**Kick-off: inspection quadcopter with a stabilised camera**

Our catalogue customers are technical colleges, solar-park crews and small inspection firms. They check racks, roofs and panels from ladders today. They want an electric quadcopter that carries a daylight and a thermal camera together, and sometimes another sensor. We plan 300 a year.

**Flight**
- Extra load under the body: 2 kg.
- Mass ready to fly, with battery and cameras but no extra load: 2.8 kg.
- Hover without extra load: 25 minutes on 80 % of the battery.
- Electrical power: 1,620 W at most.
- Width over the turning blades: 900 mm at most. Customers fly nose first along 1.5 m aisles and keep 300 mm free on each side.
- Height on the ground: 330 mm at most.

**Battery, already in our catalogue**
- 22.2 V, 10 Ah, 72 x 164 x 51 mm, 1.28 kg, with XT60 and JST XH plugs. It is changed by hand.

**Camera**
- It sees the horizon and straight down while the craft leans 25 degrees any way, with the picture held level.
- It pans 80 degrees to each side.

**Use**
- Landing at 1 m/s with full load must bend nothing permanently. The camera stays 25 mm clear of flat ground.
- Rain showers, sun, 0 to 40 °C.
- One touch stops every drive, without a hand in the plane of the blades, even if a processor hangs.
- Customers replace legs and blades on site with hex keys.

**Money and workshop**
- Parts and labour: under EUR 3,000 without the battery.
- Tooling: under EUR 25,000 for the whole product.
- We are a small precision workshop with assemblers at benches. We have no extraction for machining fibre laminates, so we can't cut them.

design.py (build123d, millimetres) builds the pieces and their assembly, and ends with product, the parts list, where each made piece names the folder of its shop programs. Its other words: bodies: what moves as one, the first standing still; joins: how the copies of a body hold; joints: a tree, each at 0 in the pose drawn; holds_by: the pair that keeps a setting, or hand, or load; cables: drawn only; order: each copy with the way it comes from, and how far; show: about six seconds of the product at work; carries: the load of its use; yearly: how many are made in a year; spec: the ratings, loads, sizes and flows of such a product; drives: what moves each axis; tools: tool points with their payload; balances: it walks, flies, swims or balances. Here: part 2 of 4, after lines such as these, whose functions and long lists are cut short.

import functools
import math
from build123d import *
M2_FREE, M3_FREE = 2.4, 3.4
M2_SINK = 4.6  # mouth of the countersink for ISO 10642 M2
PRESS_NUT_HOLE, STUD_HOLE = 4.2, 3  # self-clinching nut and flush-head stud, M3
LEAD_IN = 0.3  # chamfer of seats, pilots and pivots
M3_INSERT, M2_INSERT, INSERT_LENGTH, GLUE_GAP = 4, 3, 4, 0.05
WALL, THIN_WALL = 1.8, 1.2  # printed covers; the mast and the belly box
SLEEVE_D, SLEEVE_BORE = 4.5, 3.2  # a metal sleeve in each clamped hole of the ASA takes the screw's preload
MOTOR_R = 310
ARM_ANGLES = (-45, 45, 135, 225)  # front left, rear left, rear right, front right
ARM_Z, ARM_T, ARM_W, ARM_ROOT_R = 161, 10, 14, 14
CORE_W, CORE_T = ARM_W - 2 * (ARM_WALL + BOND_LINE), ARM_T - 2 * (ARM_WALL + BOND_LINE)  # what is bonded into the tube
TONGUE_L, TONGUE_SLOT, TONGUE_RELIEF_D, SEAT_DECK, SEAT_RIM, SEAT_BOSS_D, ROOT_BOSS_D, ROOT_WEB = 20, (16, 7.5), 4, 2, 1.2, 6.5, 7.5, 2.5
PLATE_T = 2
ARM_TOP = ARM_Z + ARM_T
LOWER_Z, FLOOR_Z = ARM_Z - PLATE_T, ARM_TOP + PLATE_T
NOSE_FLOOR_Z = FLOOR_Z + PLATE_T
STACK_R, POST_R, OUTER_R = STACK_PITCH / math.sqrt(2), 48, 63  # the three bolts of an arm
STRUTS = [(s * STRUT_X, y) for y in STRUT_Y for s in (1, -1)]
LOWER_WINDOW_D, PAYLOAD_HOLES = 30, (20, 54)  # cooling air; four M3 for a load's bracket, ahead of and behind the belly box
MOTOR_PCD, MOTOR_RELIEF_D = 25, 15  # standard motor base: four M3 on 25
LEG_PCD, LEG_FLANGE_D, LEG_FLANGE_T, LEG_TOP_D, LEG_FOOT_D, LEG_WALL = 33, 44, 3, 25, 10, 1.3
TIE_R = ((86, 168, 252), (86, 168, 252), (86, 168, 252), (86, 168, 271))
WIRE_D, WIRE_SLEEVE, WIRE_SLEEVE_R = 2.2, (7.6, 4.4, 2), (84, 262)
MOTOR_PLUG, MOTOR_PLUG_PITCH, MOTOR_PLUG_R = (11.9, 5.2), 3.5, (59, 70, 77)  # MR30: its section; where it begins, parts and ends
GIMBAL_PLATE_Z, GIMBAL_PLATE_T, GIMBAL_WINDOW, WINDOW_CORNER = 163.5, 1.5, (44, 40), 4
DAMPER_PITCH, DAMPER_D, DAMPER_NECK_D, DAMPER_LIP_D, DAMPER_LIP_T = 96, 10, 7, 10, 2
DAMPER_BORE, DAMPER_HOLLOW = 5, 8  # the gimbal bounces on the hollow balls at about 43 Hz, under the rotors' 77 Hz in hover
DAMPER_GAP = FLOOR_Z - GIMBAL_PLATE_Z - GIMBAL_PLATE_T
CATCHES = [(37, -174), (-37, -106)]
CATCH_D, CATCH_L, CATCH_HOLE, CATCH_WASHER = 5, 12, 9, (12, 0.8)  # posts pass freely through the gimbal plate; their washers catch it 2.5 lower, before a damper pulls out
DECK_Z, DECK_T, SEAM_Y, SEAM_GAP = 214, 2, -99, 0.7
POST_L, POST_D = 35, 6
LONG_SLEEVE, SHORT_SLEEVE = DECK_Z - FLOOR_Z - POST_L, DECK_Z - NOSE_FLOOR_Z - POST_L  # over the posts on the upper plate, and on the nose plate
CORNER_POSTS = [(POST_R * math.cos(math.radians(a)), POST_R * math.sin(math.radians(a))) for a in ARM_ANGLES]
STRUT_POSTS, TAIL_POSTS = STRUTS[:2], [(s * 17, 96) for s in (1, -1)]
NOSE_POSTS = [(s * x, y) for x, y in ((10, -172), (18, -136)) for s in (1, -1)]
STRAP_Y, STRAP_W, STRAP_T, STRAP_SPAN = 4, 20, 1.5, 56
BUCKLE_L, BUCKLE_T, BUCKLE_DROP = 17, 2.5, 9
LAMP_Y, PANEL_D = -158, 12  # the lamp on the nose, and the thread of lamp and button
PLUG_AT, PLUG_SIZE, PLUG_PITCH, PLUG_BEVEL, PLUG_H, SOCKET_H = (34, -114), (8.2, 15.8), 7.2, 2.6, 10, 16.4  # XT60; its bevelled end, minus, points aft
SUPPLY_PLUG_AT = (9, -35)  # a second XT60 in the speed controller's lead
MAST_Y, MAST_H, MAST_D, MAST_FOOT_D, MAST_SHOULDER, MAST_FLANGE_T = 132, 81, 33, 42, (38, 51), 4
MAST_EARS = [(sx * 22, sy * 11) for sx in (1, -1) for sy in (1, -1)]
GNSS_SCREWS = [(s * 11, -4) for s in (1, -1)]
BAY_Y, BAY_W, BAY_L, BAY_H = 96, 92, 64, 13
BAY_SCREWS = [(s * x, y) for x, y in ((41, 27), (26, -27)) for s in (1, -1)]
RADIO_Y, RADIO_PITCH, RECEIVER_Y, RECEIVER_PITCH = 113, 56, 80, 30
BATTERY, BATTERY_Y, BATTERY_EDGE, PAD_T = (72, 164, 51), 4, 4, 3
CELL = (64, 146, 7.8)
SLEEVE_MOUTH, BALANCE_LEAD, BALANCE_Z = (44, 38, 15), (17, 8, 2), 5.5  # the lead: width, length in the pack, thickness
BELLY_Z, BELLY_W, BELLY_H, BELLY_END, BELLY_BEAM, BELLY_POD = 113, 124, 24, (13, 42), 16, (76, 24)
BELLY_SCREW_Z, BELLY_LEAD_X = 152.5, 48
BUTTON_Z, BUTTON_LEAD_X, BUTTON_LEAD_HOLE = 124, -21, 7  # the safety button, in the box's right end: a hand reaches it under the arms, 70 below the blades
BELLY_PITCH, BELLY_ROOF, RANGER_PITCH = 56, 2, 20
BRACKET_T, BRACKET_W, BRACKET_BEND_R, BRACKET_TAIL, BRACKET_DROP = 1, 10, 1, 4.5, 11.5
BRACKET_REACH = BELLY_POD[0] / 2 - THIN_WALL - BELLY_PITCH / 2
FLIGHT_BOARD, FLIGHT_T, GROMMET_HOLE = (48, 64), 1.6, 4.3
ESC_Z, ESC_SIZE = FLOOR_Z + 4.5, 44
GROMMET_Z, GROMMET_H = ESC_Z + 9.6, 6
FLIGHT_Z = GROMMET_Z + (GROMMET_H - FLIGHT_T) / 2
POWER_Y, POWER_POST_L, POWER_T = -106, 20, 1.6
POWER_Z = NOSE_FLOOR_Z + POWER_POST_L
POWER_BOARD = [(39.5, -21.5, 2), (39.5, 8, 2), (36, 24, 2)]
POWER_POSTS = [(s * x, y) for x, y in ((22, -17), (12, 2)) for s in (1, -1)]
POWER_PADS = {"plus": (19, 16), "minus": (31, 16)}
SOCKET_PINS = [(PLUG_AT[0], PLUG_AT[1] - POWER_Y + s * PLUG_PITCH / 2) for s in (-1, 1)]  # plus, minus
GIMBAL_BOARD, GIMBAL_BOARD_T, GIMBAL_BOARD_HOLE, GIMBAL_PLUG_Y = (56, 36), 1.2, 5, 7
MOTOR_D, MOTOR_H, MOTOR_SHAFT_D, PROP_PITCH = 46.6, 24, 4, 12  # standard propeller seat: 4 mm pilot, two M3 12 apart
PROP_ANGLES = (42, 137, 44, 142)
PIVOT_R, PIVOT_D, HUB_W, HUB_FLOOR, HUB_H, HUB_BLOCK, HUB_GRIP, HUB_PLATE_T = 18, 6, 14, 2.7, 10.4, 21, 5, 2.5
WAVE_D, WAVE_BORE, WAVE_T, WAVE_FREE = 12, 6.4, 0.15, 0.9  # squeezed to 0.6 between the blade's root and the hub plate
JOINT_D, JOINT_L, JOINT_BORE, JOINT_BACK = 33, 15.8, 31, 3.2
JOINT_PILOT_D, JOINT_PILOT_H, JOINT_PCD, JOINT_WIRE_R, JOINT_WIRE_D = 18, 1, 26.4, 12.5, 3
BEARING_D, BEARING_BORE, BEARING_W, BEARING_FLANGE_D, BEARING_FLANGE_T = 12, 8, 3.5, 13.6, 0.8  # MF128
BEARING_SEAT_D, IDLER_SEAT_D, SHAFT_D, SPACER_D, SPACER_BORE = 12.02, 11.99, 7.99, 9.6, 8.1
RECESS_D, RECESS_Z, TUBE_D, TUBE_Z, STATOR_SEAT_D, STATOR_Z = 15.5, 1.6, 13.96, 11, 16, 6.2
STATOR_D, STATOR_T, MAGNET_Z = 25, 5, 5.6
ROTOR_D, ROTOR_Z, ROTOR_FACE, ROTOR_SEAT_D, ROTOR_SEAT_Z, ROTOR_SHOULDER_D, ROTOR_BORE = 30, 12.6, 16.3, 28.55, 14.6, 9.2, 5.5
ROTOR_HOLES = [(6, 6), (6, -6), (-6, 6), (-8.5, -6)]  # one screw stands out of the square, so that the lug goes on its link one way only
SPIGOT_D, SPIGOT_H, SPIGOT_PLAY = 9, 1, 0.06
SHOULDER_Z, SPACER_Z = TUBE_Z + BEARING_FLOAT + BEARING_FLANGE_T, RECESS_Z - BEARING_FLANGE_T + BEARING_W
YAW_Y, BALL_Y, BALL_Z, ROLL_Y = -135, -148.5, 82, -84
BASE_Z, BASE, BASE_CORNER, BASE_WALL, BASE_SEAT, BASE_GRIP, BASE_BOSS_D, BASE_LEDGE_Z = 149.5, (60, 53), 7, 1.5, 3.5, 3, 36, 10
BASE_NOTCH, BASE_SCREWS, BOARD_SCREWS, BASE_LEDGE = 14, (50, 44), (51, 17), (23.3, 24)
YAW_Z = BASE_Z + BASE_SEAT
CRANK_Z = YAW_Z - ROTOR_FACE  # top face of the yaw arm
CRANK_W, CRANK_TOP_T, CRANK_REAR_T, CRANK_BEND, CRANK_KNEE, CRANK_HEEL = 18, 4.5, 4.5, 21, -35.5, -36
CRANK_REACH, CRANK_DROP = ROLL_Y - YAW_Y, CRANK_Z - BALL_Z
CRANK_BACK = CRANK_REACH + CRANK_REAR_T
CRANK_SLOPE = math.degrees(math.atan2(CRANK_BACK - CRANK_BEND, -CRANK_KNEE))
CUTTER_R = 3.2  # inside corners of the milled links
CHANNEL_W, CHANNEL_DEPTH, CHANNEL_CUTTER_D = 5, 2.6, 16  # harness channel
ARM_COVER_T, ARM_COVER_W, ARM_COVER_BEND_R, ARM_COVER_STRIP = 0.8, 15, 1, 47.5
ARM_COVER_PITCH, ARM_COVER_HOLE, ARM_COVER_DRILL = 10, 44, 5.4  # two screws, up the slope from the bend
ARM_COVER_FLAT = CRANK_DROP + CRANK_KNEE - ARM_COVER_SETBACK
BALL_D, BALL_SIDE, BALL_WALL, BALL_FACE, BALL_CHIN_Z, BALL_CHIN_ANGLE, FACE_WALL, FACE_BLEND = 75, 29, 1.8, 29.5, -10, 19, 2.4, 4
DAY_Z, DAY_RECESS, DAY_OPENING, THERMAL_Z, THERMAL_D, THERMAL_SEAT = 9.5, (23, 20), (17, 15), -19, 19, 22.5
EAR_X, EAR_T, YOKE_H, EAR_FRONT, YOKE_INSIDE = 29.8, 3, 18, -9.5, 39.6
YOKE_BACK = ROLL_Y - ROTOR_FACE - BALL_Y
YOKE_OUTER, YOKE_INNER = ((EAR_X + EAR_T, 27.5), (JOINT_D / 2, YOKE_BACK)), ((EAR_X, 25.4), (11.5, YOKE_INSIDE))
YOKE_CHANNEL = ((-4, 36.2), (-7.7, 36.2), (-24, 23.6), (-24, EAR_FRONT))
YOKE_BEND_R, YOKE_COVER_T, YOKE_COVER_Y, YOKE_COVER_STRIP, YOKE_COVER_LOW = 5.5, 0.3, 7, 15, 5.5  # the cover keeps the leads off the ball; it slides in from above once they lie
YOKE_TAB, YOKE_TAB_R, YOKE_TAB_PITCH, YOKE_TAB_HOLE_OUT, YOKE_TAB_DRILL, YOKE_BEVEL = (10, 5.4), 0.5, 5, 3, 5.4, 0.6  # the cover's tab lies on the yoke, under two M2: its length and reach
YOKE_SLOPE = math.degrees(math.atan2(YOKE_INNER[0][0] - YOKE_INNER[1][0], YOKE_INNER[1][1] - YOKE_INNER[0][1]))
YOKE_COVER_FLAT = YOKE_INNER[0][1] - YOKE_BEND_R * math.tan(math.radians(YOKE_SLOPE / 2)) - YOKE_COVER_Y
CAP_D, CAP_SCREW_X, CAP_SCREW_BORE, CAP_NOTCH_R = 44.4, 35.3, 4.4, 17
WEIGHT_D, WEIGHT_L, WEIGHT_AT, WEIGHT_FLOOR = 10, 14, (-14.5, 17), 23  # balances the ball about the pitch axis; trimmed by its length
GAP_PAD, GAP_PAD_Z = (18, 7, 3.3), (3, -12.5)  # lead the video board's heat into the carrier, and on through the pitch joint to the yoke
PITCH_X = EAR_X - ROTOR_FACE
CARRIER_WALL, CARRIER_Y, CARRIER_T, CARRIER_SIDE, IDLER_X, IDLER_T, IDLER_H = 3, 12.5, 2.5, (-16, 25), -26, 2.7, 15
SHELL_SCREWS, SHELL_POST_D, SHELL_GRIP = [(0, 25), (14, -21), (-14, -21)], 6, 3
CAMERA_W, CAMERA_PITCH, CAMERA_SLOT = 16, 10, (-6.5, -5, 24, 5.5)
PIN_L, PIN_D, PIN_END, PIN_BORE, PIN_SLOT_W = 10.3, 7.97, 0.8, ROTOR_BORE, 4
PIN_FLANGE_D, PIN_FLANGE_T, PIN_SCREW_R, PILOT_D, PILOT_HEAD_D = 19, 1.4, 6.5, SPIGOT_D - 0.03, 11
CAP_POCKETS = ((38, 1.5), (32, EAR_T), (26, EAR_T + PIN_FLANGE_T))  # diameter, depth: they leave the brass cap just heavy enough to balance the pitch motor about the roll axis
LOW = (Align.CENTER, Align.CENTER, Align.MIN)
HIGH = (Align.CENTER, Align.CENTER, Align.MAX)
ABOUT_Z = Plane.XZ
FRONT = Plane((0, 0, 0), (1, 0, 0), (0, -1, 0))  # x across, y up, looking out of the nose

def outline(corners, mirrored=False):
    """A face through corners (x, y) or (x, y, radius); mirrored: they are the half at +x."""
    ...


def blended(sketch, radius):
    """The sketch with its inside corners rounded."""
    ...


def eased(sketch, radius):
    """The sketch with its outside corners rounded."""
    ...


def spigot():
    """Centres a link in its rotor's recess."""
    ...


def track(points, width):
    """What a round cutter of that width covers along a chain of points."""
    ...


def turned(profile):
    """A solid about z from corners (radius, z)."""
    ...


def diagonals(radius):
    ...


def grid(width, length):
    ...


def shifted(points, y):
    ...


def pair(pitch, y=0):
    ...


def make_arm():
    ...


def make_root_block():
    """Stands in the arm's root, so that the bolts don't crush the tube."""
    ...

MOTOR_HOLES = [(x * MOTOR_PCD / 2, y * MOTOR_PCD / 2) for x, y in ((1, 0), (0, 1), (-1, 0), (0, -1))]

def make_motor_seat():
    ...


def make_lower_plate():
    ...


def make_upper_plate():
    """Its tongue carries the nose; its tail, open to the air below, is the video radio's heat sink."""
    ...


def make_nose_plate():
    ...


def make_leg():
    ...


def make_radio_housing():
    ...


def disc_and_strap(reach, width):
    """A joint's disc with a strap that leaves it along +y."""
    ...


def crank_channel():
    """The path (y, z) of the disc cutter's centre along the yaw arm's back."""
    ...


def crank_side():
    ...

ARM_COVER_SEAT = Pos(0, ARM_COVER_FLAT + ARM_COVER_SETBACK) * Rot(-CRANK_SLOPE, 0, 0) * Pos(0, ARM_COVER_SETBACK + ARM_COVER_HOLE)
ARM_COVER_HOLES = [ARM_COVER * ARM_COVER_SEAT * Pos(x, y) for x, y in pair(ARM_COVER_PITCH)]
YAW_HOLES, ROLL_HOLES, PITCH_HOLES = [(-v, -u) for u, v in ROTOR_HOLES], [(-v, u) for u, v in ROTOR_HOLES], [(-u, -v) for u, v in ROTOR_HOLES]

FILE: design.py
def make_yaw_arm():
    rear = Plane((0, CRANK_BACK, -CRANK_DROP), (1, 0, 0), (0, -1, 0))
    with BuildPart() as arm:
        extrude(disc_and_strap(2 * CRANK_BACK, CRANK_W), -CRANK_DROP / 2)
        extrude(rear * disc_and_strap(CRANK_DROP, CRANK_W), CRANK_BACK / 2)
        extrude(crank_side(), JOINT_D, both=True, mode=Mode.INTERSECT)
        add(spigot())
        extrude(Plane.YZ * track(crank_channel(), CHANNEL_CUTTER_D), CHANNEL_W / 2, both=True, mode=Mode.SUBTRACT)
        with Locations(Plane((0, 0, -CRANK_TOP_T), (1, 0, 0), (0, 0, -1))):
            with Locations(*[(x, -y) for x, y in YAW_HOLES]):
                CounterSinkHole(M2_FREE / 2, M2_SINK / 2, CRANK_TOP_T, 90)
        with Locations(rear):
            with Locations((0, 0, CRANK_REAR_T)):
                CounterSinkHole(JOINT_PILOT_D / 2, JOINT_PILOT_D / 2 + LEAD_IN, CRANK_REAR_T, 90)
            with PolarLocations(JOINT_PCD / 2, 4, 45):
                Cylinder(M2_FREE / 2, CRANK_REAR_T, align=LOW, mode=Mode.SUBTRACT)
            with Locations((0, JOINT_WIRE_R)):
                Cylinder(JOINT_WIRE_D / 2, CRANK_REAR_T, align=LOW, mode=Mode.SUBTRACT)
        with Locations(*ARM_COVER_HOLES):
            Hole(1, ARM_COVER_DRILL)  # M2
    return arm.part


def make_arm_cover():
    """Lies on the back of the yaw arm; its own y runs up from the roll axis."""
    slope = math.radians(CRANK_SLOPE)
    with BuildPart() as cover:
        extrude(disc_and_strap(ARM_COVER_FLAT, ARM_COVER_W), ARM_COVER_T)
        revolve(cover.faces().sort_by(Axis.Y)[-1], Axis((0, ARM_COVER_FLAT, -ARM_COVER_BEND_R), (-1, 0, 0)), CRANK_SLOPE)
        extrude(cover.faces().filter_by(GeomType.PLANE).sort_by(lambda f: f.normal_at().dot(Vector(0, math.cos(slope), -math.sin(slope))))[-1], ARM_COVER_STRIP)
        with PolarLocations(JOINT_PCD / 2, 4, 45):
            Hole(M2_FREE / 2)
        with Locations(ARM_COVER_SEAT):
            with Locations(*pair(ARM_COVER_PITCH)):
                Hole(M2_FREE / 2, 2 * ARM_COVER_T)
    return cover.part


def yoke_plan():
    outer, inner = YOKE_OUTER, YOKE_INNER
    return outline([outer[1], (*outer[0], 6), (EAR_X + EAR_T, EAR_FRONT), (EAR_X, EAR_FRONT), (*inner[0], YOKE_BEND_R), (*inner[1], YOKE_BEND_R)], True)


def yoke_back():
    with BuildSketch() as back:
        Circle(JOINT_D / 2)
        Rectangle(3 * EAR_X, YOKE_H)
        add(blended(back.sketch_local, CUTTER_R), mode=Mode.REPLACE)
    return back.sketch


# The cover's place in the yoke; in the cover's coordinates, the middle of its tab's root on the yoke's top edge, with y along the slope and z toward the ball
YOKE_COVER = Plane((-EAR_X, YOKE_COVER_Y, 0), (0, 0, -1), (1, 0, 0)).location
YOKE_TAB_ROOT = Pos(-YOKE_H / 2, YOKE_COVER_FLAT, YOKE_BEND_R) * Rot(YOKE_SLOPE, 0, 0) * Pos(0, YOKE_COVER_STRIP - YOKE_TAB[0] / 2, -YOKE_BEND_R)
YOKE_TAB_HOLES = [YOKE_TAB_ROOT * Pos(0, y, -YOKE_TAB_HOLE_OUT) * Rot(0, -90, 0) for y, _ in pair(YOKE_TAB_PITCH)]
YOKE_COVER_HOLES = [YOKE_COVER * hole for hole in YOKE_TAB_HOLES]
YOKE_BEVEL_PATH = [tuple((YOKE_COVER * YOKE_TAB_ROOT * Pos(0, y, YOKE_TAB_R)).position) for y, _ in pair(YOKE_TAB[0])]  # the chamfer cutter's tip, beside the edge that the tab bends round


def make_yoke():
    rear = Plane((0, YOKE_BACK, 0), (1, 0, 0), (0, -1, 0))
    with BuildPart() as yoke:
        extrude(rear * yoke_back(), 2 * YOKE_BACK)
        extrude(yoke_plan(), JOINT_D, both=True, mode=Mode.INTERSECT)
        extrude(track(YOKE_CHANNEL, CHANNEL_CUTTER_D), CHANNEL_W / 2, both=True, mode=Mode.SUBTRACT)
        add(rear.location * Rot(180, 0, 0) * spigot())
        with Locations(rear):
            Cylinder(ROTOR_BORE / 2, 2 * JOINT_L, mode=Mode.SUBTRACT)
        with Locations(Plane((0, YOKE_INSIDE, 0), (1, 0, 0), (0, -1, 0))):
            with Locations(*ROLL_HOLES):
                CounterSinkHole(M2_FREE / 2, M2_SINK / 2, JOINT_L, 90)
        with Locations(Plane.YZ.offset(EAR_X + EAR_T)):
            CounterSinkHole(SPIGOT_D / 2, SPIGOT_D / 2 + LEAD_IN, EAR_T, 90)  # the pitch pilot's seat
            with Locations(*PITCH_HOLES):
                CounterSinkHole(M2_FREE / 2, M2_SINK / 2, EAR_T, 90)
        with Locations(Plane((-EAR_X - EAR_T, 0, 0), (0, 0, 1), (-1, 0, 0))):
            CounterSinkHole(BEARING_BORE / 2, BEARING_BORE / 2 + LEAD_IN, EAR_T, 90)  # the idler pin's seat, in line with it
            with Locations((PIN_SCREW_R, 0)):
                Hole(1, EAR_T)  # M2
        with Locations(*YOKE_COVER_HOLES):
            Hole(1, YOKE_TAB_DRILL)  # M2
        extrude(Pos(0, 0, YOKE_H / 2) * track([point[:2] for point in YOKE_BEVEL_PATH], 2 * (YOKE_TAB_R + YOKE_BEVEL)), YOKE_BEVEL + YOKE_TAB_R / 2, dir=(0, 0, -1), taper=45, mode=Mode.SUBTRACT)
    return yoke.part


def make_yoke_cover():
    """Lies inside the yoke, over the channel; its own y runs back along the ear, its x down."""
    slope, thick, bend = math.radians(YOKE_SLOPE), YOKE_COVER_T, YOKE_TAB_R
    with BuildPart() as cover:
        Box(2 * YOKE_COVER_LOW, YOKE_COVER_FLAT, YOKE_COVER_T, align=(Align.CENTER, Align.MIN, Align.MIN))
        revolve(cover.faces().sort_by(Axis.Y)[-1], Axis((0, YOKE_COVER_FLAT, YOKE_BEND_R), (1, 0, 0)), YOKE_SLOPE)
        extrude(cover.faces().filter_by(GeomType.PLANE).sort_by(lambda f: f.normal_at().dot(Vector(0, math.cos(slope), math.sin(slope))))[-1], YOKE_COVER_STRIP)
        foot, out = YOKE_H / 2 - YOKE_COVER_LOW, -YOKE_TAB[1]
        tab = outline([(foot, 0), (0, 0, bend), (0, out), (-thick, out), (-thick, thick, bend + thick), (foot, thick)])
        extrude(YOKE_TAB_ROOT * (Plane.XZ * tab), YOKE_TAB[0] / 2, both=True)
        with Locations(*YOKE_TAB_HOLES):
            Cylinder(M2_FREE / 2, 2 * thick, align=LOW, mode=Mode.SUBTRACT)
    return cover.part


PIN_PROFILE = [(PIN_D / 2 - LEAD_IN, PIN_L), (PIN_D / 2, PIN_L - LEAD_IN), (PIN_D / 2, 0), (PIN_FLANGE_D / 2, 0), (PIN_FLANGE_D / 2, -PIN_FLANGE_T)]
PIN_SLOT = [(0, PIN_END + 0.2 + PIN_SLOT_W / 2), (0, PIN_L + PIN_SLOT_W)]


def make_idler_pin():
    """Slit to its tip, so that it goes in and out over the laid leads. The flange stops on the ear, and its screw turns the slit to the channel."""
    with BuildPart() as pin:
        with BuildSketch(ABOUT_Z):
            add(outline([*PIN_PROFILE, (1, -PIN_FLANGE_T), (1, PIN_END), (PIN_BORE / 2, PIN_END), (PIN_BORE / 2, PIN_L)]))  # M2 for the cap
        revolve(axis=Axis.Z)
        extrude(ABOUT_Z * track(PIN_SLOT, PIN_SLOT_W), PIN_D, dir=(0, 1, 0), mode=Mode.SUBTRACT)
        with Locations(Pos(-PIN_SCREW_R, 0, -PIN_FLANGE_T) * Rot(180, 0, 0)):
            CounterSinkHole(M2_FREE / 2, M2_SINK / 2, PIN_FLANGE_T, 90)
    return pin.part


PILOT_L = EAR_T + SPIGOT_H
PILOT_PROFILE = [(PILOT_D / 2 - LEAD_IN, PILOT_L), (PILOT_D / 2, PILOT_L - LEAD_IN), (PILOT_D / 2, 0), (PILOT_HEAD_D / 2, 0), (PILOT_HEAD_D / 2, -PIN_FLANGE_T)]


def make_pitch_pilot():
    """Goes through the ear into the pitch rotor's recess, and centres the ball before its screws are tightened."""
    with BuildPart() as pilot:
        with BuildSketch(ABOUT_Z):
            add(outline([*PILOT_PROFILE, (1, -PIN_FLANGE_T), (1, PILOT_L)]))  # M2 for the cap
        revolve(axis=Axis.Z)
    return pilot.part


def make_camera_carrier():
    across = Plane((0, CARRIER_Y, 0), (1, 0, 0), (0, -1, 0))
    side_x = PITCH_X - CARRIER_WALL
    with BuildPart() as carrier:
        with BuildSketch(across):
            add(outline([(PITCH_X, CARRIER_SIDE[1] / 2), (PITCH_X, -15, 4), (19, -19, 2), (17, -25.5, 3), (-17, -25.5, 3), (-19, -19, 3), (-19, -IDLER_H / 2, CUTTER_R), (IDLER_X, -IDLER_H / 2), (IDLER_X, IDLER_H / 2), (-16, IDLER_H / 2, 4), (-3.5, 29, 3), (3.5, 29, 3)]))
            with Locations(CAMERA_SLOT[:2]):
                SlotOverall(*CAMERA_SLOT[2:], mode=Mode.SUBTRACT)
        extrude(amount=-CARRIER_T)
        with BuildSketch(across):
            with Locations((side_x + CARRIER_WALL / 2, 0)):
                Rectangle(CARRIER_WALL, CARRIER_SIDE[1])
        extrude(amount=CARRIER_Y - CARRIER_SIDE[0])
        with BuildSketch(across):
            with Locations((IDLER_X + IDLER_T / 2, 0)):
                Rectangle(IDLER_T, IDLER_H)
        extrude(amount=CARRIER_Y + IDLER_H / 2)
        with Locations(across):
            with Locations(*SHELL_SCREWS, *pair(CAMERA_PITCH, DAY_Z), *pair(CAMERA_PITCH, THERMAL_Z)):
                Hole(M2_FREE / 2, CARRIER_T)
        with Locations(Plane.YZ.offset(PITCH_X)):
            CounterSinkHole(JOINT_PILOT_D / 2, JOINT_PILOT_D / 2 + LEAD_IN, CARRIER_WALL, 90)
            with PolarLocations(JOINT_PCD / 2, 4, 45):
                Hole(M2_FREE / 2, CARRIER_WALL)
            with Locations((-JOINT_WIRE_R, 0)):
                Hole(JOINT_WIRE_D / 2, CARRIER_WALL)
        with Locations(Plane((IDLER_X, 0, 0), z_dir=(-1, 0, 0))):
            CounterSinkHole(IDLER_SEAT_D / 2, IDLER_SEAT_D / 2 + LEAD_IN, IDLER_T, 90)
    return carrier.part


@functools.cache
def ball(wall=0.0, face_wall=0.0):
    """The ball with its flat sides, face and chin, less a wall."""
    chin = Plane((0, -BALL_FACE, BALL_CHIN_Z), (1, 0, 0), Vector(0, 1, 0).rotate(Axis.X, BALL_CHIN_ANGLE))
    with BuildPart() as solid:
        Sphere(BALL_D / 2 - wall, rotation=(0, 90, 0))
        Box(2 * (BALL_SIDE - wall), 2 * BALL_D, 2 * BALL_D, mode=Mode.INTERSECT)
        split(bisect_by=Plane((0, face_wall - BALL_FACE, 0), z_dir=(0, 1, 0)))
        split(bisect_by=chin.offset(face_wall))
        if not wall:  # the face blends into the sphere
            fillet([edge for edge in solid.edges().filter_by(GeomType.CIRCLE) if edge.bounding_box().max.Y < -BALL_FACE / 2 and edge.bounding_box().size.X > 1], FACE_BLEND)
    return solid.part


def shell_openings():
    with BuildPart() as openings:
        with Locations(Plane.YZ):
            Cylinder(JOINT_D / 2 + 0.2, BALL_D, align=LOW)  # pitch housing
            Cylinder(BEARING_FLANGE_D / 2 + 1, BALL_D, align=HIGH)  # idler pin and harness
    return openings.part


def make_ball_front():
    weight = FRONT.location * Pos(*WEIGHT_AT, WEIGHT_FLOOR)
    with BuildPart() as shell:
        add(ball())
        add(ball(BALL_WALL, FACE_WALL), mode=Mode.SUBTRACT)
        split(bisect_by=FRONT)
        with BuildPart() as bosses:
            with BuildSketch(FRONT.offset(-CARRIER_Y)):
                with Locations(*SHELL_SCREWS):
                    Circle(SHELL_POST_D / 2)
            extrude(amount=BALL_D)
            with Locations(FRONT.offset(THERMAL_SEAT - 1.5).shift_origin((0, 1.5 - THERMAL_SEAT, THERMAL_Z))):
                Cylinder(THERMAL_D / 2 + 1.5, JOINT_L, align=LOW)
            with Locations(weight):
                Cylinder(WEIGHT_D / 2 + 1, 2 * WEIGHT_L)
            add(ball(0.5, 0.5), mode=Mode.INTERSECT)
        with Locations(weight):
            Cylinder(WEIGHT_D / 2 + GLUE_GAP, WEIGHT_L, align=HIGH, mode=Mode.SUBTRACT)
        with BuildPart():  # lip that enters the rear shell
            add(ball(BALL_WALL + 0.15))
            Box(BALL_D, 2, BALL_D, align=(Align.CENTER, Align.MIN, Align.CENTER), mode=Mode.INTERSECT)
            with BuildPart():
                add(ball(1))
                Box(BALL_D, 2, BALL_D, align=(Align.CENTER, Align.MAX, Align.CENTER), mode=Mode.INTERSECT)
            add(ball(BALL_WALL + 1.1), mode=Mode.SUBTRACT)
            Box(2 * (BALL_SIDE - 6), BALL_D, BALL_D, mode=Mode.INTERSECT)
        with BuildSketch(FRONT.offset(BALL_FACE)):
            with Locations((0, DAY_Z)):
                RectangleRounded(*DAY_RECESS, 5.5)
        extrude(amount=-1.4, mode=Mode.SUBTRACT)
        with BuildSketch(FRONT.offset(BALL_FACE)):
            with Locations((0, DAY_Z)):
                RectangleRounded(*DAY_OPENING, 4)
        extrude(amount=-2 * FACE_WALL, mode=Mode.SUBTRACT)
        with Locations(FRONT.offset(THERMAL_SEAT)):
            with Locations((0, THERMAL_Z)):
                Cylinder(THERMAL_D / 2, JOINT_L, align=LOW, mode=Mode.SUBTRACT)
                Cylinder(THERMAL_D / 2 - 2, 6, mode=Mode.SUBTRACT)
        with Locations(FRONT.offset(-CARRIER_Y)):
            with Locations(*SHELL_SCREWS):
                Cylinder(M2_INSERT / 2 + GLUE_GAP, INSERT_LENGTH + 2, align=LOW, mode=Mode.SUBTRACT)
        add(shell_openings(), mode=Mode.SUBTRACT)
    return shell.part


def make_ball_rear():
    seat = FRONT.offset(-CARRIER_Y - CARRIER_T)
    with BuildPart() as shell:
        add(ball())
        add(ball(BALL_WALL, FACE_WALL), mode=Mode.SUBTRACT)
        split(bisect_by=FRONT, keep=Keep.BOTTOM)
        with BuildPart():
            with BuildSketch(seat):
                with Locations(*SHELL_SCREWS):
                    Circle(SHELL_POST_D / 2 + 0.3)
            extrude(amount=-BALL_D)
            add(ball(0.5, 0.5), mode=Mode.INTERSECT)
        with Locations(seat):
            with Locations(*SHELL_SCREWS):
                Hole(M2_FREE / 2, BALL_D)
        with Locations(seat.offset(-SHELL_GRIP)):
            with Locations(*SHELL_SCREWS):
                Cylinder(2.2, BALL_D, align=HIGH, mode=Mode.SUBTRACT)
        add(shell_openings(), mode=Mode.SUBTRACT)
    return shell.part


def cap_slot():
    with BuildSketch() as slot:
        with Locations((0, EAR_FRONT - 0.2)):
            Rectangle(YOKE_H + 0.4, CAP_D, align=(Align.CENTER, Align.MIN))
    return slot.sketch


def cap_notch():
    """The yoke comes out where the cap would run to nothing."""
    with BuildSketch() as notch:
        add(cap_slot())
        Circle(CAP_NOTCH_R, mode=Mode.SUBTRACT)
    return eased(notch.sketch, 1.6)


def make_side_cap():
    """z runs outward along the pitch axis, y toward the yoke's back."""
    with BuildPart() as cap:
        Sphere(BALL_D / 2)
        with Locations((0, 0, EAR_X)):
            Cylinder(CAP_D / 2, BALL_D, align=LOW, mode=Mode.INTERSECT)
            for d, depth in CAP_POCKETS:
                Cylinder(d / 2, depth, align=LOW, mode=Mode.SUBTRACT)
        extrude(Pos(0, 0, EAR_X) * cap_slot(), EAR_T, mode=Mode.SUBTRACT)
        extrude(Pos(0, 0, EAR_X) * cap_notch(), JOINT_L, mode=Mode.SUBTRACT)
        with Locations((0, 0, BALL_D / 2)):
            CounterBoreHole(M2_FREE / 2, CAP_SCREW_BORE / 2, BALL_D / 2 - CAP_SCREW_X, JOINT_L)
    return cap.part


def make_balance_cap():
    """The cap opposite the pitch motor: the same shape, in brass."""
    return make_side_cap()


def make_balance_weight():
    with BuildPart() as weight:
        Cylinder(WEIGHT_D / 2, WEIGHT_L, align=LOW)
    return weight.part


# ---------------------------------------------------------------- Boards

def make_flight_board():
    with BuildPart() as board:
        with BuildSketch():
            RectangleRounded(*FLIGHT_BOARD, 2)
        extrude(amount=FLIGHT_T)
        with Locations(*diagonals(STACK_R)):
            Hole(GROMMET_HOLE / 2)
    return board.part


def make_power_board():
    with BuildPart() as board:
        extrude(outline(POWER_BOARD, True), POWER_T)
        with Locations(*POWER_POSTS):
            Hole(1.6)
        with Locations(*SOCKET_PINS):
            Hole(2.25)
        with Locations(*POWER_PADS.values()):
            Hole(3.75 / 2)
    return board.part


def make_gimbal_board():
    with BuildPart() as board:
        with BuildSketch():
            RectangleRounded(*GIMBAL_BOARD, 3)
        extrude(amount=GIMBAL_BOARD_T)
        Hole(GIMBAL_BOARD_HOLE / 2)
        with Locations(*grid(*BOARD_SCREWS)):
            Hole(1.1)
    return board.part


# ---------------------------------------------------------------- Bought: rotor motor, 18 slots and 24 poles

def ring(outer, inner, low, high):
    with BuildPart() as part:
        with BuildSketch(Plane.XY.offset(low)):
            Circle(outer / 2)
            if inner:
                Circle(inner / 2, mode=Mode.SUBTRACT)
        extrude(amount=high - low)
    return part.part


def make_motor_base():
    with BuildPart() as base:
        add(turned([(4.5, 0), (21, 0), (22, 1), (22, 6.2), (20.6, 6.2), (20.6, 2.6), (15.5, 2.6), (15.5, 4.2), (7, 4.2), (7, 8), (6, 8), (6, 17), (4.5, 17), (4.5, 13), (3.8, 13), (3.8, 5), (4.5, 5)]))
        with Locations((0, 0, 2.6)):  # air slots in the rim; the wires leave through one
            with PolarLocations(21, 4):
                Box(8, 20, 2.4, align=LOW, mode=Mode.SUBTRACT)
        with PolarLocations(MOTOR_PCD / 2, 4):
            Hole(1.5)
    return base.part


@functools.cache
def stator(outer, bore, yoke, slots, low, thick):
    with BuildPart() as stack:
        with BuildSketch(Plane.XY.offset(low)):
            Circle(outer / 2)
            Circle(outer / 2 - 1, mode=Mode.SUBTRACT)
            with PolarLocations(outer / 2, slots, 180 / slots):
                Rectangle(4, 1.4, mode=Mode.SUBTRACT)
            Circle(yoke / 2)
            with PolarLocations((outer - 1) / 4, slots):
                Rectangle((outer - 1) / 2, 1.8)
            Circle(bore / 2, mode=Mode.SUBTRACT)
        extrude(amount=thick)
    return stack.part


def windings(outer, bore, yoke, slots, low, thick, turns):
    with BuildPart() as coils:
        add(ring(outer - 2.4, yoke + 0.6, low - turns, low + thick + turns))
        with PolarLocations(outer / 2, slots, 180 / slots):
            Box(outer - yoke - 3, 0.8, 4 * (low + thick), mode=Mode.SUBTRACT)
        add(stator(outer, bore, yoke, slots, low, thick), mode=Mode.SUBTRACT)
    return coils.part


def magnets(outer, inner, poles, low, high):
    with BuildPart() as part:
        add(ring(outer, inner, low, high))
        with PolarLocations(inner / 2, poles):
            Box(outer - inner - 0.6, 1, 4 * high, mode=Mode.SUBTRACT)
    return part.part


def make_motor_bell():
    with BuildPart() as bell:
        add(turned([(2, 17.4), (3, 17.4), (3, 18.6), (20, 18.6), (22.2, 17.2), (MOTOR_D / 2, 17.2), (MOTOR_D / 2, 18.6), (21, 20), (10, 21), (9, MOTOR_H), (2, MOTOR_H)]))
        with BuildSketch(Plane.XY.offset(17)):
            with PolarLocations(0, 6):
                add(outline([(11, -3.9, 1), (19.6, -8.4, 1.2), (20.6, 0, 20), (19.6, 8.4, 1.2), (11, 3.9, 1)]))
        extrude(amount=5, mode=Mode.SUBTRACT)
        with Locations(*[(x, y, MOTOR_H) for x, y in pair(PROP_PITCH)]):
            Hole(1.5, 4.5)
    return bell.part


def make_motor_shaft():
    return turned([(0, -1), (2, -1), (2, 0.4), (1.6, 0.4), (1.6, 1), (2, 1), (2, MOTOR_H + 3.6), (1.6, MOTOR_H + 4), (0, MOTOR_H + 4)])


# ---------------------------------------------------------------- Bought: gimbal parts

def make_damper():
    neck, lip, bore, top = DAMPER_NECK_D / 2, DAMPER_LIP_D / 2, DAMPER_BORE / 2, DAMPER_GAP + PLATE_T
    shoulder, low, high = neck + 0.5, -GIMBAL_PLATE_T - DAMPER_LIP_T, top + DAMPER_LIP_T
    with BuildPart() as damper:
        with BuildSketch(ABOUT_Z):
            with BuildLine():
                Polyline((shoulder, 0), (neck, 0), (neck, -GIMBAL_PLATE_T), (lip, -GIMBAL_PLATE_T), (lip, -GIMBAL_PLATE_T - 0.8), (neck, low), (bore, low), (bore, 0))
                ThreePointArc((bore, 0), (DAMPER_HOLLOW / 2, DAMPER_GAP / 2), (bore, DAMPER_GAP))
                Polyline((bore, DAMPER_GAP), (bore, high), (neck, high), (lip, top + 0.8), (lip, top), (neck, top), (neck, DAMPER_GAP), (shoulder, DAMPER_GAP))
                ThreePointArc((shoulder, DAMPER_GAP), (DAMPER_D / 2, DAMPER_GAP / 2), (shoulder, 0))
            make_face()
        revolve(axis=Axis.Z)
    return damper.part


def make_bearing_outer():
    return turned([(5.02, 0), (BEARING_FLANGE_D / 2, 0), (BEARING_FLANGE_D / 2, BEARING_FLANGE_T), (BEARING_D / 2, BEARING_FLANGE_T), (BEARING_D / 2, BEARING_W, 0.2), (5.02, BEARING_W)])


def make_bearing_inner():
    return turned([(BEARING_BORE / 2, 0, 0.25), (5, 0), (5, BEARING_W), (BEARING_BORE / 2, BEARING_W, 0.25)])


def make_magnet_ring():
    with BuildPart() as part:
        add(turned([(ROTOR_SEAT_D / 2 + 0.025, MAGNET_Z), (ROTOR_D / 2, MAGNET_Z), (ROTOR_D / 2, ROTOR_SEAT_Z), (ROTOR_SEAT_D / 2 + 0.025, ROTOR_SEAT_Z, 0.25)]))
        add(magnets(ROTOR_SEAT_D + 0.2, STATOR_D + 0.6, 14, MAGNET_Z, STATOR_Z + STATOR_T + 0.6))
    return part.part


def camera(body, lens):
    """z runs from the carrier toward the window."""
    with BuildPart() as part:
        with BuildSketch():
            RectangleRounded(CAMERA_W, CAMERA_W, 1.5)
        extrude(amount=body)
        Cylinder(7, lens, align=LOW)
        with Locations((0, 0, lens)):
            Hole(5.5, 1)
        with Locations(*pair(CAMERA_PITCH)):
            Cylinder(1, 5, align=LOW, mode=Mode.SUBTRACT)
    return part.part


def make_video_board():
    """z runs from the carrier's back; four soldered spacers stand under the board."""
    spots = pair(CAMERA_PITCH, DAY_Z) + pair(CAMERA_PITCH, THERMAL_Z)
    with BuildPart() as board:
        with Locations((0, (DAY_Z + THERMAL_Z) / 2, 3)):
            Box(20, 36, 1.2, align=LOW)
            Box(14, 14, 3, align=LOW)
        with Locations(*spots):
            Cylinder(2, 3, align=LOW)
            Hole(1.1)
    return board.part


def make_gap_pad():
    with BuildPart() as pad:
        Box(*GAP_PAD, align=LOW)
    return pad.part


def make_day_window():
    with BuildPart() as glass:
        with BuildSketch():
            RectangleRounded(DAY_RECESS[0] - 0.6, DAY_RECESS[1] - 0.6, 5.2)
        extrude(amount=1)
    return glass.part

# ---------------------------------------------------------------- Bought: supply, radios, sensors

def make_battery_sleeve():
    width, length, height = BATTERY
    with BuildPart() as sleeve:
        with BuildSketch():
            add(outline([(width / 2 - 8, -length / 2, 8), (width / 2, 12 - length / 2, 12), (width / 2, length / 2, 6)], True))
        extrude(amount=height)
        fillet(sleeve.edges().group_by(Axis.Z)[0] + sleeve.edges().group_by(Axis.Z)[-1], BATTERY_EDGE)
        with Locations((0, 3, height / 2)):
            Box(CELL[0], CELL[1], 6 * CELL[2], mode=Mode.SUBTRACT)
        with BuildSketch(FRONT.offset(length / 2)):  # the sleeve's open end
            with Locations((0, height / 2)):
                RectangleRounded(*SLEEVE_MOUTH)
        extrude(amount=-length / 2, mode=Mode.SUBTRACT)
    return sleeve.part


def make_cells():
    with BuildPart() as cells:
        with BuildSketch(FRONT):
            with GridLocations(1, CELL[2], 1, 6):
                RectangleRounded(CELL[0], CELL[2], 2)
        extrude(amount=CELL[1] / 2, both=True)
    return cells.part


def make_battery_end():
    """Foam and tape over the cells' tabs."""
    length = (BATTERY[1] - CELL[1]) / 2 + 1.5
    with BuildPart() as end:
        with BuildSketch(FRONT):
            RectangleRounded(*SLEEVE_MOUTH)
        extrude(amount=length)
        with Locations((0, -length, BALANCE_Z)):
            Box(*BALANCE_LEAD, align=(Align.CENTER, Align.MIN, Align.MIN), mode=Mode.SUBTRACT)
    return end.part


def make_balance_lead():
    """Seven wires side by side, and a JST XH plug."""
    width, inside, thick = BALANCE_LEAD
    with BuildPart() as lead:
        extrude(Plane.YZ * outline([(inside, 0), (inside, thick), (-5, thick, 3), (-8.5, 22), (-10.5, 22), (-6.6, 0, 5)]), width / 2, both=True)
        with Locations(Pos(0, -9.4, 21.5) * Rot(10, 0, 0)):
            Box(20, 5.7, 11, align=LOW)
            Box(17.5, 4, 14, align=LOW)
    return lead.part


def keyed(width, length, bevel, corners):
    """A plug's section, with two corners bevelled so that it goes in one way only."""
    with BuildSketch() as section:
        Rectangle(width, length)
        chamfer(section.vertices().group_by(corners)[-1], bevel)
        fillet(section.vertices(), 0.5)
    return section.sketch


def xt60(inset=0):
    return keyed(PLUG_SIZE[0] - 2 * inset, PLUG_SIZE[1] - 2 * inset, PLUG_BEVEL - 0.6 * inset, Axis.Y)


def mr30(inset=0):
    return keyed(MOTOR_PLUG[0] - 2 * inset, MOTOR_PLUG[1] - 2 * inset, 1.5 - 0.6 * inset, Axis.Y)


def plug(section, grip, nose):
    with BuildPart() as part:
        extrude(section(), grip)
        extrude(section(0.88), -nose)
    return part.part


def socket(section, length, depth):
    with BuildPart() as part:
        extrude(section(), length)
        extrude(Pos(0, 0, length) * section(0.9), -depth, mode=Mode.SUBTRACT)
    return part.part


def make_wire_sleeve():
    width, height, radius = WIRE_SLEEVE
    with BuildPart() as sleeve:
        with BuildSketch(Plane.YZ.offset(WIRE_SLEEVE_R[0])):
            with Locations((0, height / 2)):
                RectangleRounded(width, height, radius)
                RectangleRounded(width - 0.6, height - 0.6, radius - 0.3, mode=Mode.SUBTRACT)
        extrude(amount=WIRE_SLEEVE_R[1] - WIRE_SLEEVE_R[0])
    return sleeve.part


def make_strap():
    half, slot, low = BATTERY[0] / 2, STRAP_SPAN / 2, DECK_T + PAD_T
    top, bend = low + BATTERY[2], BATTERY_EDGE + STRAP_T
    with BuildPart() as strap:
        with BuildSketch(FRONT):
            add(outline([(slot + STRAP_T, -STRAP_T, STRAP_T), (slot + STRAP_T, low - STRAP_T), (half + STRAP_T, low - STRAP_T, bend), (half + STRAP_T, top + STRAP_T, bend)], True))
            add(outline([(slot, 0), (slot, low, STRAP_T), (half, low, BATTERY_EDGE), (half, top, BATTERY_EDGE)], True), mode=Mode.SUBTRACT)
            side, bar = half + STRAP_T, top - BUCKLE_DROP - 2  # the end passes through the buckle and is turned back round its bar
            add(outline([(side, 14), (side + STRAP_T, 14), (side + STRAP_T, bar - 12), (side + BUCKLE_T + STRAP_T, bar - 7, 2), (side + BUCKLE_T + STRAP_T, bar + STRAP_T, STRAP_T), (side, bar + STRAP_T)]))
            with Locations((side, bar)):
                Rectangle(BUCKLE_T, BUCKLE_L / 2 - 2, align=(Align.MIN, Align.MAX), mode=Mode.SUBTRACT)
        extrude(amount=STRAP_W / 2, both=True)
    return strap.part


def make_buckle():
    with BuildPart() as buckle:
        with BuildSketch(Plane.YZ):
            RectangleRounded(STRAP_W + 6, BUCKLE_L, 4)
            with Locations((0, 1.5)):
                RectangleRounded(STRAP_W + 1.5, 7, 0.7, mode=Mode.SUBTRACT)
        extrude(amount=BUCKLE_T)
        fillet(buckle.faces().sort_by(Axis.X)[-1].edges(), 0.6)
    return buckle.part


def make_speed_controller():
    with BuildPart() as esc:
        with BuildSketch():
            RectangleRounded(ESC_SIZE, ESC_SIZE, 3)
        extrude(amount=1.6)
        with Locations((0, 0, 0.8)):  # twelve transistors a side, and the processors
            with Locations(*pair(30)):
                with GridLocations(6.4, 6.6, 2, 3):
                    Box(5, 5.6, 3.8)
            with GridLocations(8, 18, 2, 2):
                Box(5, 5, 3.6)
        with Locations((0, ESC_SIZE / 2 - 3, 1.6)):
            Box(10, 4.4, 2.9, align=LOW)
        with Locations(*diagonals(STACK_R)):
            Hole(1.6)
    return esc.part


def finned(width, length, height, pitch, fins):
    """A radio in a metal case, with two M3 holes underneath."""
    with BuildPart() as case:
        with BuildSketch():
            RectangleRounded(width, length, 2)
        extrude(amount=height)
        if fins:
            with Locations((0, 0, height)):
                with GridLocations(4, 1, fins, 1):
                    Box(2.4, length, 3.5, align=HIGH, mode=Mode.SUBTRACT)
        with Locations(*pair(pitch)):
            Cylinder(1.5, 5, align=LOW, mode=Mode.SUBTRACT)
    return case.part


def make_aerial():
    with BuildPart() as aerial:
        Cylinder(3, 6.5, align=HIGH)
        Cylinder(4, 7.6, align=LOW)
        fillet(aerial.edges().group_by(Axis.Z)[-1], 1.5)
        with Locations(Plane((0, 0, 3.9), (1, 0, 0), (0, 1, 0))):
            add(turned([(0, 0), (3.4, 0), (3, 58, 2), (0, 58)]))
    return aerial.part


def make_gnss_receiver():
    with BuildPart() as receiver:
        Cylinder(17.5, 9, align=LOW)
        Cylinder(4.5, 16, align=LOW)
        Cylinder(3.175, 21, align=LOW)  # SMA
        with Locations(*GNSS_SCREWS):
            Cylinder(1.5, 6, align=LOW, mode=Mode.SUBTRACT)
    return receiver.part


def make_gnss_aerial():
    return turned([(3.175, 0), (5, 0), (5, 6), (13.5, 6, 1), (13.5, 50, 3), (0, 50), (0, 5.5), (3.175, 5.5)])


def make_range_finder():
    with BuildPart() as finder:
        with BuildSketch():
            RectangleRounded(30, 18, 2)
        extrude(amount=-19)
        with Locations(*pair(14)):
            Cylinder(4.5, 26, align=HIGH)
        with Locations(*[(x, y, -26) for x, y in pair(14)]):
            Cylinder(3.3, 1, align=LOW, mode=Mode.SUBTRACT)
        with Locations(*pair(RANGER_PITCH)):
            Hole(1.5, 6)
    return finder.part


def make_button():
    """The panel lamp has the same case."""
    return turned([(0, -14), (4, -14), (4, -9), (PANEL_D / 2, -9), (PANEL_D / 2, 0), (8, 0), (8, 1), (7, 1.8), (5, 1.8), (5, 1.2), (4.6, 1.2), (4.6, 2), (0, 2)])


def make_cable_tie():
    _, height, radius = WIRE_SLEEVE
    inner = [(ARM_W / 2, 0, 0), (ARM_W / 2, ARM_T, 0), (ARM_W / 2 - height, ARM_T + height, radius)]
    with BuildPart() as tie:
        with BuildSketch(Plane.YZ):
            add(outline(inner, True))
            offset(amount=1)
            add(outline(inner, True), mode=Mode.SUBTRACT)
        extrude(amount=1.25, both=True)
        with Locations((0, 0, -0.5)):
            Box(4.7, 5, 5, align=HIGH)
    return tie.part


# ---------------------------------------------------------------- Bought: fasteners

def screw(kind, d, length):
    """The origin lies where the head bears; the shank points to -z."""
    r = d / 2
    head = {("ISO4762", 2): [(r, 0), (1.9, 0), (1.9, 1.8), (1.7, 2)], ("ISO4762", 3): [(r, 0), (2.75, 0), (2.75, 2.7), (2.45, 3)], ("ISO7380", 3): [(r, 0), (2.85, 0), (2.85, 0.25), (2.4, 0.9), (1.3, 1.65)],
            ("ISO7380-2", 3): [(r, 0), (3.45, 0), (3.45, 0.5), (2.6, 0.7), (2.1, 1.2), (1.3, 1.65)], ("ISO7045", 2): [(r, 0), (2, 0), (2, 0.7), (1.2, 1.6)], ("ISO10642", 2): [(r, -1.24), (2.24, 0)]}[kind, d]
    top = head[-1][1]
    with BuildPart() as part:
        add(turned([(0, -length), (r - 0.12 * d, -length), (r, 0.12 * d - length), *head, (0, top)]))
        with BuildSketch(Plane.XY.offset(top)):
            RegularPolygon(0.42 * d - 0.05 if kind == "ISO4762" else {2: 0.65, 3: 1}[d], 6, major_radius=False)
        extrude(amount=-0.4 * d, mode=Mode.SUBTRACT)
    return part.part


def nut(flats, d, height, collar=0):
    with BuildPart() as part:
        with BuildSketch():
            RegularPolygon(flats / 2, 6, major_radius=False)
        extrude(amount=height)
        if collar:
            Cylinder(flats / 2 - 0.2, height + collar, align=LOW)
        Hole(d / 2)
    return part.part


def make_press_nut():
    return turned([(1.5, -0.9), (PRESS_NUT_HOLE / 2, -0.9), (PRESS_NUT_HOLE / 2, 0), (3.15, 0), (3.15, 1.5), (1.5, 1.5)])


def make_stud():
    """Its head sinks flush into the plate"""
    return turned([(0, 0), (1.5, 0), (1.5, 17.64), (1.14, 18), (0, 18)])


def make_wave_washer():
    """Three waves at their free height, about z = 0."""
    with BuildPart() as washer:
        for step in range(25):
            with BuildSketch(Plane.XZ.rotated((0, 0, 5 * step))):
                with Locations(((WAVE_D + WAVE_BORE) / 4, (WAVE_FREE - WAVE_T) / 2 * math.sin(math.radians(15 * step)))):
                    Rectangle((WAVE_D - WAVE_BORE) / 2, WAVE_T)
        wave = loft()
        with PolarLocations(0, 2, 120, 240):
            add(wave)
    return washer.part


def make_grommet():
    low, high = FLIGHT_Z - GROMMET_Z, FLIGHT_Z - GROMMET_Z + FLIGHT_T
    return turned([(1.5, 0), (3, 0), (3, low), (GROMMET_HOLE / 2, low), (GROMMET_HOLE / 2, high), (3, high), (3, GROMMET_H), (1.5, GROMMET_H)])


# ---------------------------------------------------------------- Places

FLIP = Rot(180, 0, 0)
ARMS = [Rot(0, 0, angle) for angle in ARM_ANGLES]
MOTORS = [arm * Pos(MOTOR_R, 0, ARM_TOP) for arm in ARMS]
BELLS = [Pos(x, y, ARM_TOP) * Rot(0, 0, angle) for (x, y), angle in zip(diagonals(MOTOR_R), PROP_ANGLES)]
HUBS = [bell * Pos(0, 0, MOTOR_H) for bell in BELLS]
PIVOTS = [hub * Rot(0, 0, side) * Pos(PIVOT_R, 0, 0) for hub in HUBS for side in (0, 180)]
CLOCKWISE, ANTICLOCKWISE = (0, 1, 4, 5), (2, 3, 6, 7)  # pivots of the front left and rear right rotor; of the other two
CRANK, BALL = Pos(0, YAW_Y, CRANK_Z), Pos(0, BALL_Y, BALL_Z)
JOINTS = [Plane((0, YAW_Y, YAW_Z), (0, -1, 0), (0, 0, -1)).location, Plane((0, ROLL_Y, BALL_Z), (0, 0, 1), (0, -1, 0)).location, Plane((PITCH_X, BALL_Y, BALL_Z), (0, -1, 0), (1, 0, 0)).location]
BEARINGS = [joint * seat for joint in JOINTS for seat in (Pos(0, 0, RECESS_Z - BEARING_FLANGE_T), Pos(0, 0, SHOULDER_Z) * FLIP)]
BEARINGS += [BALL * Plane.YZ.offset(IDLER_X - BEARING_FLANGE_T).location]
PIN = BALL * Plane((-EAR_X - EAR_T, 0, 0), (0, 0, -1), (1, 0, 0)).location
PILOT = BALL * Plane((EAR_X + EAR_T, 0, 0), z_dir=(-1, 0, 0)).location
CAPS = [BALL * Plane((0, 0, 0), (0, 0, -side), (side, 0, 0)).location for side in (1, -1)]
OUTWARD, BACKWARD = BALL * FRONT.location, BALL * FRONT.location * Rot(0, 180, 0)
JOINT_HOLES = diagonals(JOINT_PCD / 2)
MAST, BAY, BELLY = Pos(0, MAST_Y, DECK_Z), Pos(0, BAY_Y, FLOOR_Z), Pos(0, 0, BELLY_Z)
POWER_SCREWS = shifted(POWER_POSTS, POWER_Y)
BRACKETS = [Pos(x, y, LOWER_Z) * Rot(0, 0, angle) * FLIP for (x, y), angle in zip(pair(BELLY_PITCH), (90, -90))]
BRACKET_NUTS = [bracket * Pos(0, BRACKET_REACH - BRACKET_T, LOWER_Z - BELLY_SCREW_Z) * Rot(90, 0, 0) for bracket in BRACKETS]
MOTOR_PLUGS = [arm * Plane.YZ.location * Pos(0, FLOOR_Z + MOTOR_PLUG[1] / 2) for arm in ARMS]  # z runs out along the arm
SUPPLY_PLUG = Plane((*SUPPLY_PLUG_AT, FLOOR_Z + PLUG_SIZE[0] / 2), (0, 0, -1), (0, -1, 0)).location
CATCH_Z = FLOOR_Z - CATCH_L
BUTTON, LAMP = Pos(-BELLY_W / 2, 0, BUTTON_Z) * Rot(0, -90, 0), Pos(0, LAMP_Y, DECK_Z)


def down(points, z, on=Location()):
    """Places for screws that point to -z."""
    return [on * Pos(x, y, z) for x, y in points]


def up(points, z, on=Location()):
    """Places for screws that point to +z."""
    return [on * Pos(x, y, z) * FLIP for x, y in points]


# Standard, thread, length, and the places of each group of screws. Where they hold metal alone, they and the plain nuts get medium threadlocker
# Liquid threadlocker cracks ASA and resin: the screws in or near them come with a dry nylon patch (DIN 267-28) in its place
# Flanged heads lie on the plastics: on the sleeves in the ASA with 0.6 N m, on the belly box with 0.2 N m (12 MPa)
# The legs' nylon flanges settle under their screws, so these have the patch too; they are seated with 0.2 N m over its drag
# The hub screws have it because whole propellers are changed on site; each spare brings its own two
BLACKENED = ("Leg screw", "Post bolt", "Strut post bolt", "Strut bolt", "Catch screw")
PATCHED = ("Leg screw", "Hub screw", "Cover screw", "Mast screw", "GNSS screw", "Radio screw", "Range finder screw", "Belly screw", "Bracket screw", "Shell screw", "Side cap screw")
SCREWS = {
    "Stack bolt": ("ISO4762", 3, 40, up(diagonals(STACK_R), LOWER_Z)),
    "Post bolt": ("ISO7380", 3, 20, up(CORNER_POSTS, LOWER_Z)),
    "Motor screw": ("ISO4762", 3, 5, [p for m in MOTORS for p in up(MOTOR_HOLES, -SEAT_DECK, m)]),
    "Leg screw": ("ISO4762", 3, 10, [p for m in MOTORS for p in up(diagonals(LEG_PCD / 2), -ARM_T - LEG_FLANGE_T, m)]),
    "Post screw": ("ISO7380", 3, 8, up(TAIL_POSTS, ARM_TOP) + up(NOSE_POSTS, FLOOR_Z)),
    "Strut post bolt": ("ISO7380", 3, 25, up(STRUT_POSTS, LOWER_Z)),
    "Strut bolt": ("ISO7380", 3, 20, up(STRUTS[2:], LOWER_Z)),
    "Nose plate screw": ("ISO7380", 3, 10, up(POWER_SCREWS, ARM_TOP)),
    "Power board screw": ("ISO7380", 3, 8, down(POWER_SCREWS, POWER_Z + POWER_T)),
    "Cover screw": ("ISO7380-2", 3, 12, down(CORNER_POSTS + TAIL_POSTS + STRUT_POSTS + NOSE_POSTS, DECK_Z)),
    "Radio screw": ("ISO7380", 3, 6, up(pair(RADIO_PITCH, RADIO_Y) + pair(RECEIVER_PITCH, RECEIVER_Y) + shifted(BAY_SCREWS, BAY_Y), ARM_TOP)),
    "GNSS screw": ("ISO7380-2", 3, 6, up(GNSS_SCREWS, -DECK_T, MAST)),
    "Mast screw": ("ISO7380-2", 3, 8, down(MAST_EARS, MAST_FLANGE_T, MAST)),
    "Range finder screw": ("ISO7380-2", 3, 6, down(pair(RANGER_PITCH), BELLY_H, BELLY)),
    "Bracket screw": ("ISO7380", 3, 6, up(pair(BELLY_PITCH), LOWER_Z - BRACKET_T)),
    "Belly screw": ("ISO7380-2", 3, 6, [nut * Pos(0, 0, -BRACKET_T - THIN_WALL) * FLIP for nut in BRACKET_NUTS]),
    "Catch screw": ("ISO7380", 3, 6, down(CATCHES, NOSE_FLOOR_Z) + up(CATCHES, CATCH_Z - CATCH_WASHER[1])),
    "Hub screw": ("ISO4762", 3, 8, [p for hub in HUBS for p in down(pair(PROP_PITCH), HUB_GRIP, hub)]),
    "Pivot screw": ("ISO7380", 3, 8, [pivot * Pos(0, 0, HUB_H + HUB_PLATE_T) for pivot in PIVOTS]),
    "Gimbal plate screw": ("ISO7380", 3, 6, down(shifted(grid(*BASE_SCREWS), YAW_Y), GIMBAL_PLATE_Z + GIMBAL_PLATE_T)),
    "Gimbal board screw": ("ISO4762", 2, 6, down(shifted(grid(*BOARD_SCREWS), YAW_Y), BASE_Z + BASE_LEDGE_Z + GIMBAL_BOARD_T)),
    "Yaw housing screw": ("ISO4762", 2, 6, up(JOINT_HOLES, -BASE_GRIP, JOINTS[0])),
    "Roll housing screw": ("ISO4762", 2, 8, up(JOINT_HOLES, -CRANK_REAR_T - ARM_COVER_T, JOINTS[1])),
    "Arm cover screw": ("ISO7045", 2, 4, [CRANK * hole * Pos(0, 0, ARM_COVER_T) for hole in ARM_COVER_HOLES]),
    "Pitch housing screw": ("ISO4762", 2, 6, up(JOINT_HOLES, -CARRIER_WALL, JOINTS[2])),
    "Yaw rotor screw": ("ISO10642", 2, 8, down(ROTOR_HOLES, ROTOR_FACE + CRANK_TOP_T - 0.06, JOINTS[0])),
    "Roll rotor screw": ("ISO10642", 2, 12, down(ROTOR_HOLES, ROTOR_FACE + YOKE_BACK - YOKE_INSIDE - 0.06, JOINTS[1])),
    "Pitch rotor screw": ("ISO10642", 2, 6, down(ROTOR_HOLES, ROTOR_FACE + EAR_T - 0.06, JOINTS[2])),
    "Camera screw": ("ISO4762", 2, 10, down(pair(CAMERA_PITCH, DAY_Z) + pair(CAMERA_PITCH, THERMAL_Z), CARRIER_Y + CARRIER_T + 4.2, BACKWARD)),
    "Shell screw": ("ISO4762", 2, 10, down(SHELL_SCREWS, CARRIER_Y + CARRIER_T + SHELL_GRIP, BACKWARD)),
    "Yoke cover screw": ("ISO7045", 2, 4, [BALL * hole * Pos(0, 0, YOKE_COVER_T) for hole in YOKE_COVER_HOLES]),
    "Pin screw": ("ISO10642", 2, 4, up([(-PIN_SCREW_R, 0)], 0.06 - PIN_FLANGE_T, PIN)),
    "Side cap screw": ("ISO7045", 2, 4, [cap * Pos(0, 0, CAP_SCREW_X) for cap in CAPS]),
}


def screws(name):
    *size, places = SCREWS[name]
    return copies(screw(*size), places)


def copies(piece, places):
    return [place * piece for place in places]


if __name__ == "__main__":
    assembly = Compound(children=[
        Pos(0, 0, LOWER_Z) * make_lower_plate(),  # Lower plate-1
        Pos(0, 0, ARM_TOP) * make_upper_plate(),  # Upper plate-1
        Pos(0, 0, FLOOR_Z) * make_nose_plate(),  # Nose plate-1
        *copies(make_arm(), [arm * Pos(0, 0, ARM_Z) for arm in ARMS]),  # Arm
        *copies(make_root_block(), [arm * Pos(0, 0, ARM_Z + (ARM_T - CORE_T) / 2) for arm in ARMS]),  # Root block
        *copies(make_motor_seat(), [arm * Pos(MOTOR_R, 0, ARM_Z) for arm in ARMS]),  # Motor seat
        *copies(make_leg(), [arm * Pos(MOTOR_R, 0, 0) for arm in ARMS]),  # Leg
        *copies(make_cable_tie(), [arm * Pos(r, 0, ARM_Z) for arm, radii in zip(ARMS, TIE_R) for r in radii]),  # Cable tie
        *copies(make_wire_sleeve(), [arm * Pos(0, 0, ARM_TOP) for arm in ARMS]),  # Wire sleeve
        *copies(socket(mr30, MOTOR_PLUG_R[1] - MOTOR_PLUG_R[0], 6), [place * Pos(0, 0, MOTOR_PLUG_R[0]) for place in MOTOR_PLUGS]),  # Motor socket
        *copies(plug(mr30, MOTOR_PLUG_R[2] - MOTOR_PLUG_R[1], 5.5), [place * Pos(0, 0, MOTOR_PLUG_R[1]) for place in MOTOR_PLUGS]),  # Motor plug
        *copies(make_press_nut(), down(diagonals(STACK_R), FLOOR_Z) + down(pair(BELLY_PITCH) + grid(*PAYLOAD_HOLES), ARM_Z) + BRACKET_NUTS + down(STRUTS[2:], NOSE_FLOOR_Z)),  # Press nut
        *copies(make_stud(), up(diagonals(OUTER_R), FLOOR_Z)),  # Arm stud
        *copies(nut(5.5, 3, 2.4), up(diagonals(OUTER_R), LOWER_Z)),  # Arm nut
        *copies(ring(POST_D, 3, 0, POST_L), down(CORNER_POSTS + TAIL_POSTS, FLOOR_Z) + down(STRUT_POSTS + NOSE_POSTS, NOSE_FLOOR_Z)),  # Cover post
        *copies(ring(POST_D, 3.2, 0, ARM_T), down(STRUTS, ARM_Z)),  # Strut spacer
        *copies(ring(SLEEVE_D, SLEEVE_BORE, -LONG_SLEEVE, 0), down(CORNER_POSTS + TAIL_POSTS, DECK_Z)),  # Long sleeve
        *copies(ring(SLEEVE_D, SLEEVE_BORE, -SHORT_SLEEVE, 0), down(STRUT_POSTS + NOSE_POSTS, DECK_Z) + down(MAST_EARS, MAST_FLANGE_T, MAST)),  # Short sleeve
        *copies(ring(SLEEVE_D, SLEEVE_BORE, -DECK_T, 0), down(GNSS_SCREWS, 0, MAST)),  # Deck sleeve
        *copies(ring(POST_D, 3, 0, POWER_POST_L), down(POWER_SCREWS, NOSE_FLOOR_Z)),  # Board post
        *copies(ring(POST_D, 3.2, 0, 3), down(diagonals(STACK_R), ESC_Z - 3)),  # Short spacer
        Pos(0, 0, ESC_Z) * Rot(0, 0, -90) * make_speed_controller(),  # Speed controller-1
        *copies(ring(POST_D, 3.2, 0, 8), down(diagonals(STACK_R), GROMMET_Z - 8)),  # Long spacer
        *copies(make_grommet(), down(diagonals(STACK_R), GROMMET_Z)),  # Grommet
        Pos(0, 0, FLIGHT_Z) * make_flight_board(),  # Flight board-1
        *copies(nut(5.5, 3, 2.4, 1.6), down(diagonals(STACK_R), GROMMET_Z + GROMMET_H)),  # Lock nut
        Pos(0, POWER_Y, POWER_Z) * make_power_board(),  # Power board-1
        Pos(*PLUG_AT, POWER_Z + POWER_T) * socket(xt60, SOCKET_H, 8),  # Battery socket-1
        SUPPLY_PLUG * socket(xt60, SOCKET_H, 8),  # Supply socket-1
        SUPPLY_PLUG * Pos(0, 0, SOCKET_H) * plug(xt60, PLUG_H, 7.5),  # Supply plug-1
        Pos(0, RADIO_Y, FLOOR_Z) * finned(68, 22, 10, RADIO_PITCH, 13),  # Video radio-1
        Pos(0, RECEIVER_Y, FLOOR_Z) * finned(40, 14, 7, RECEIVER_PITCH, 0),  # Control receiver-1
        BAY * make_radio_housing(),  # Radio housing-1
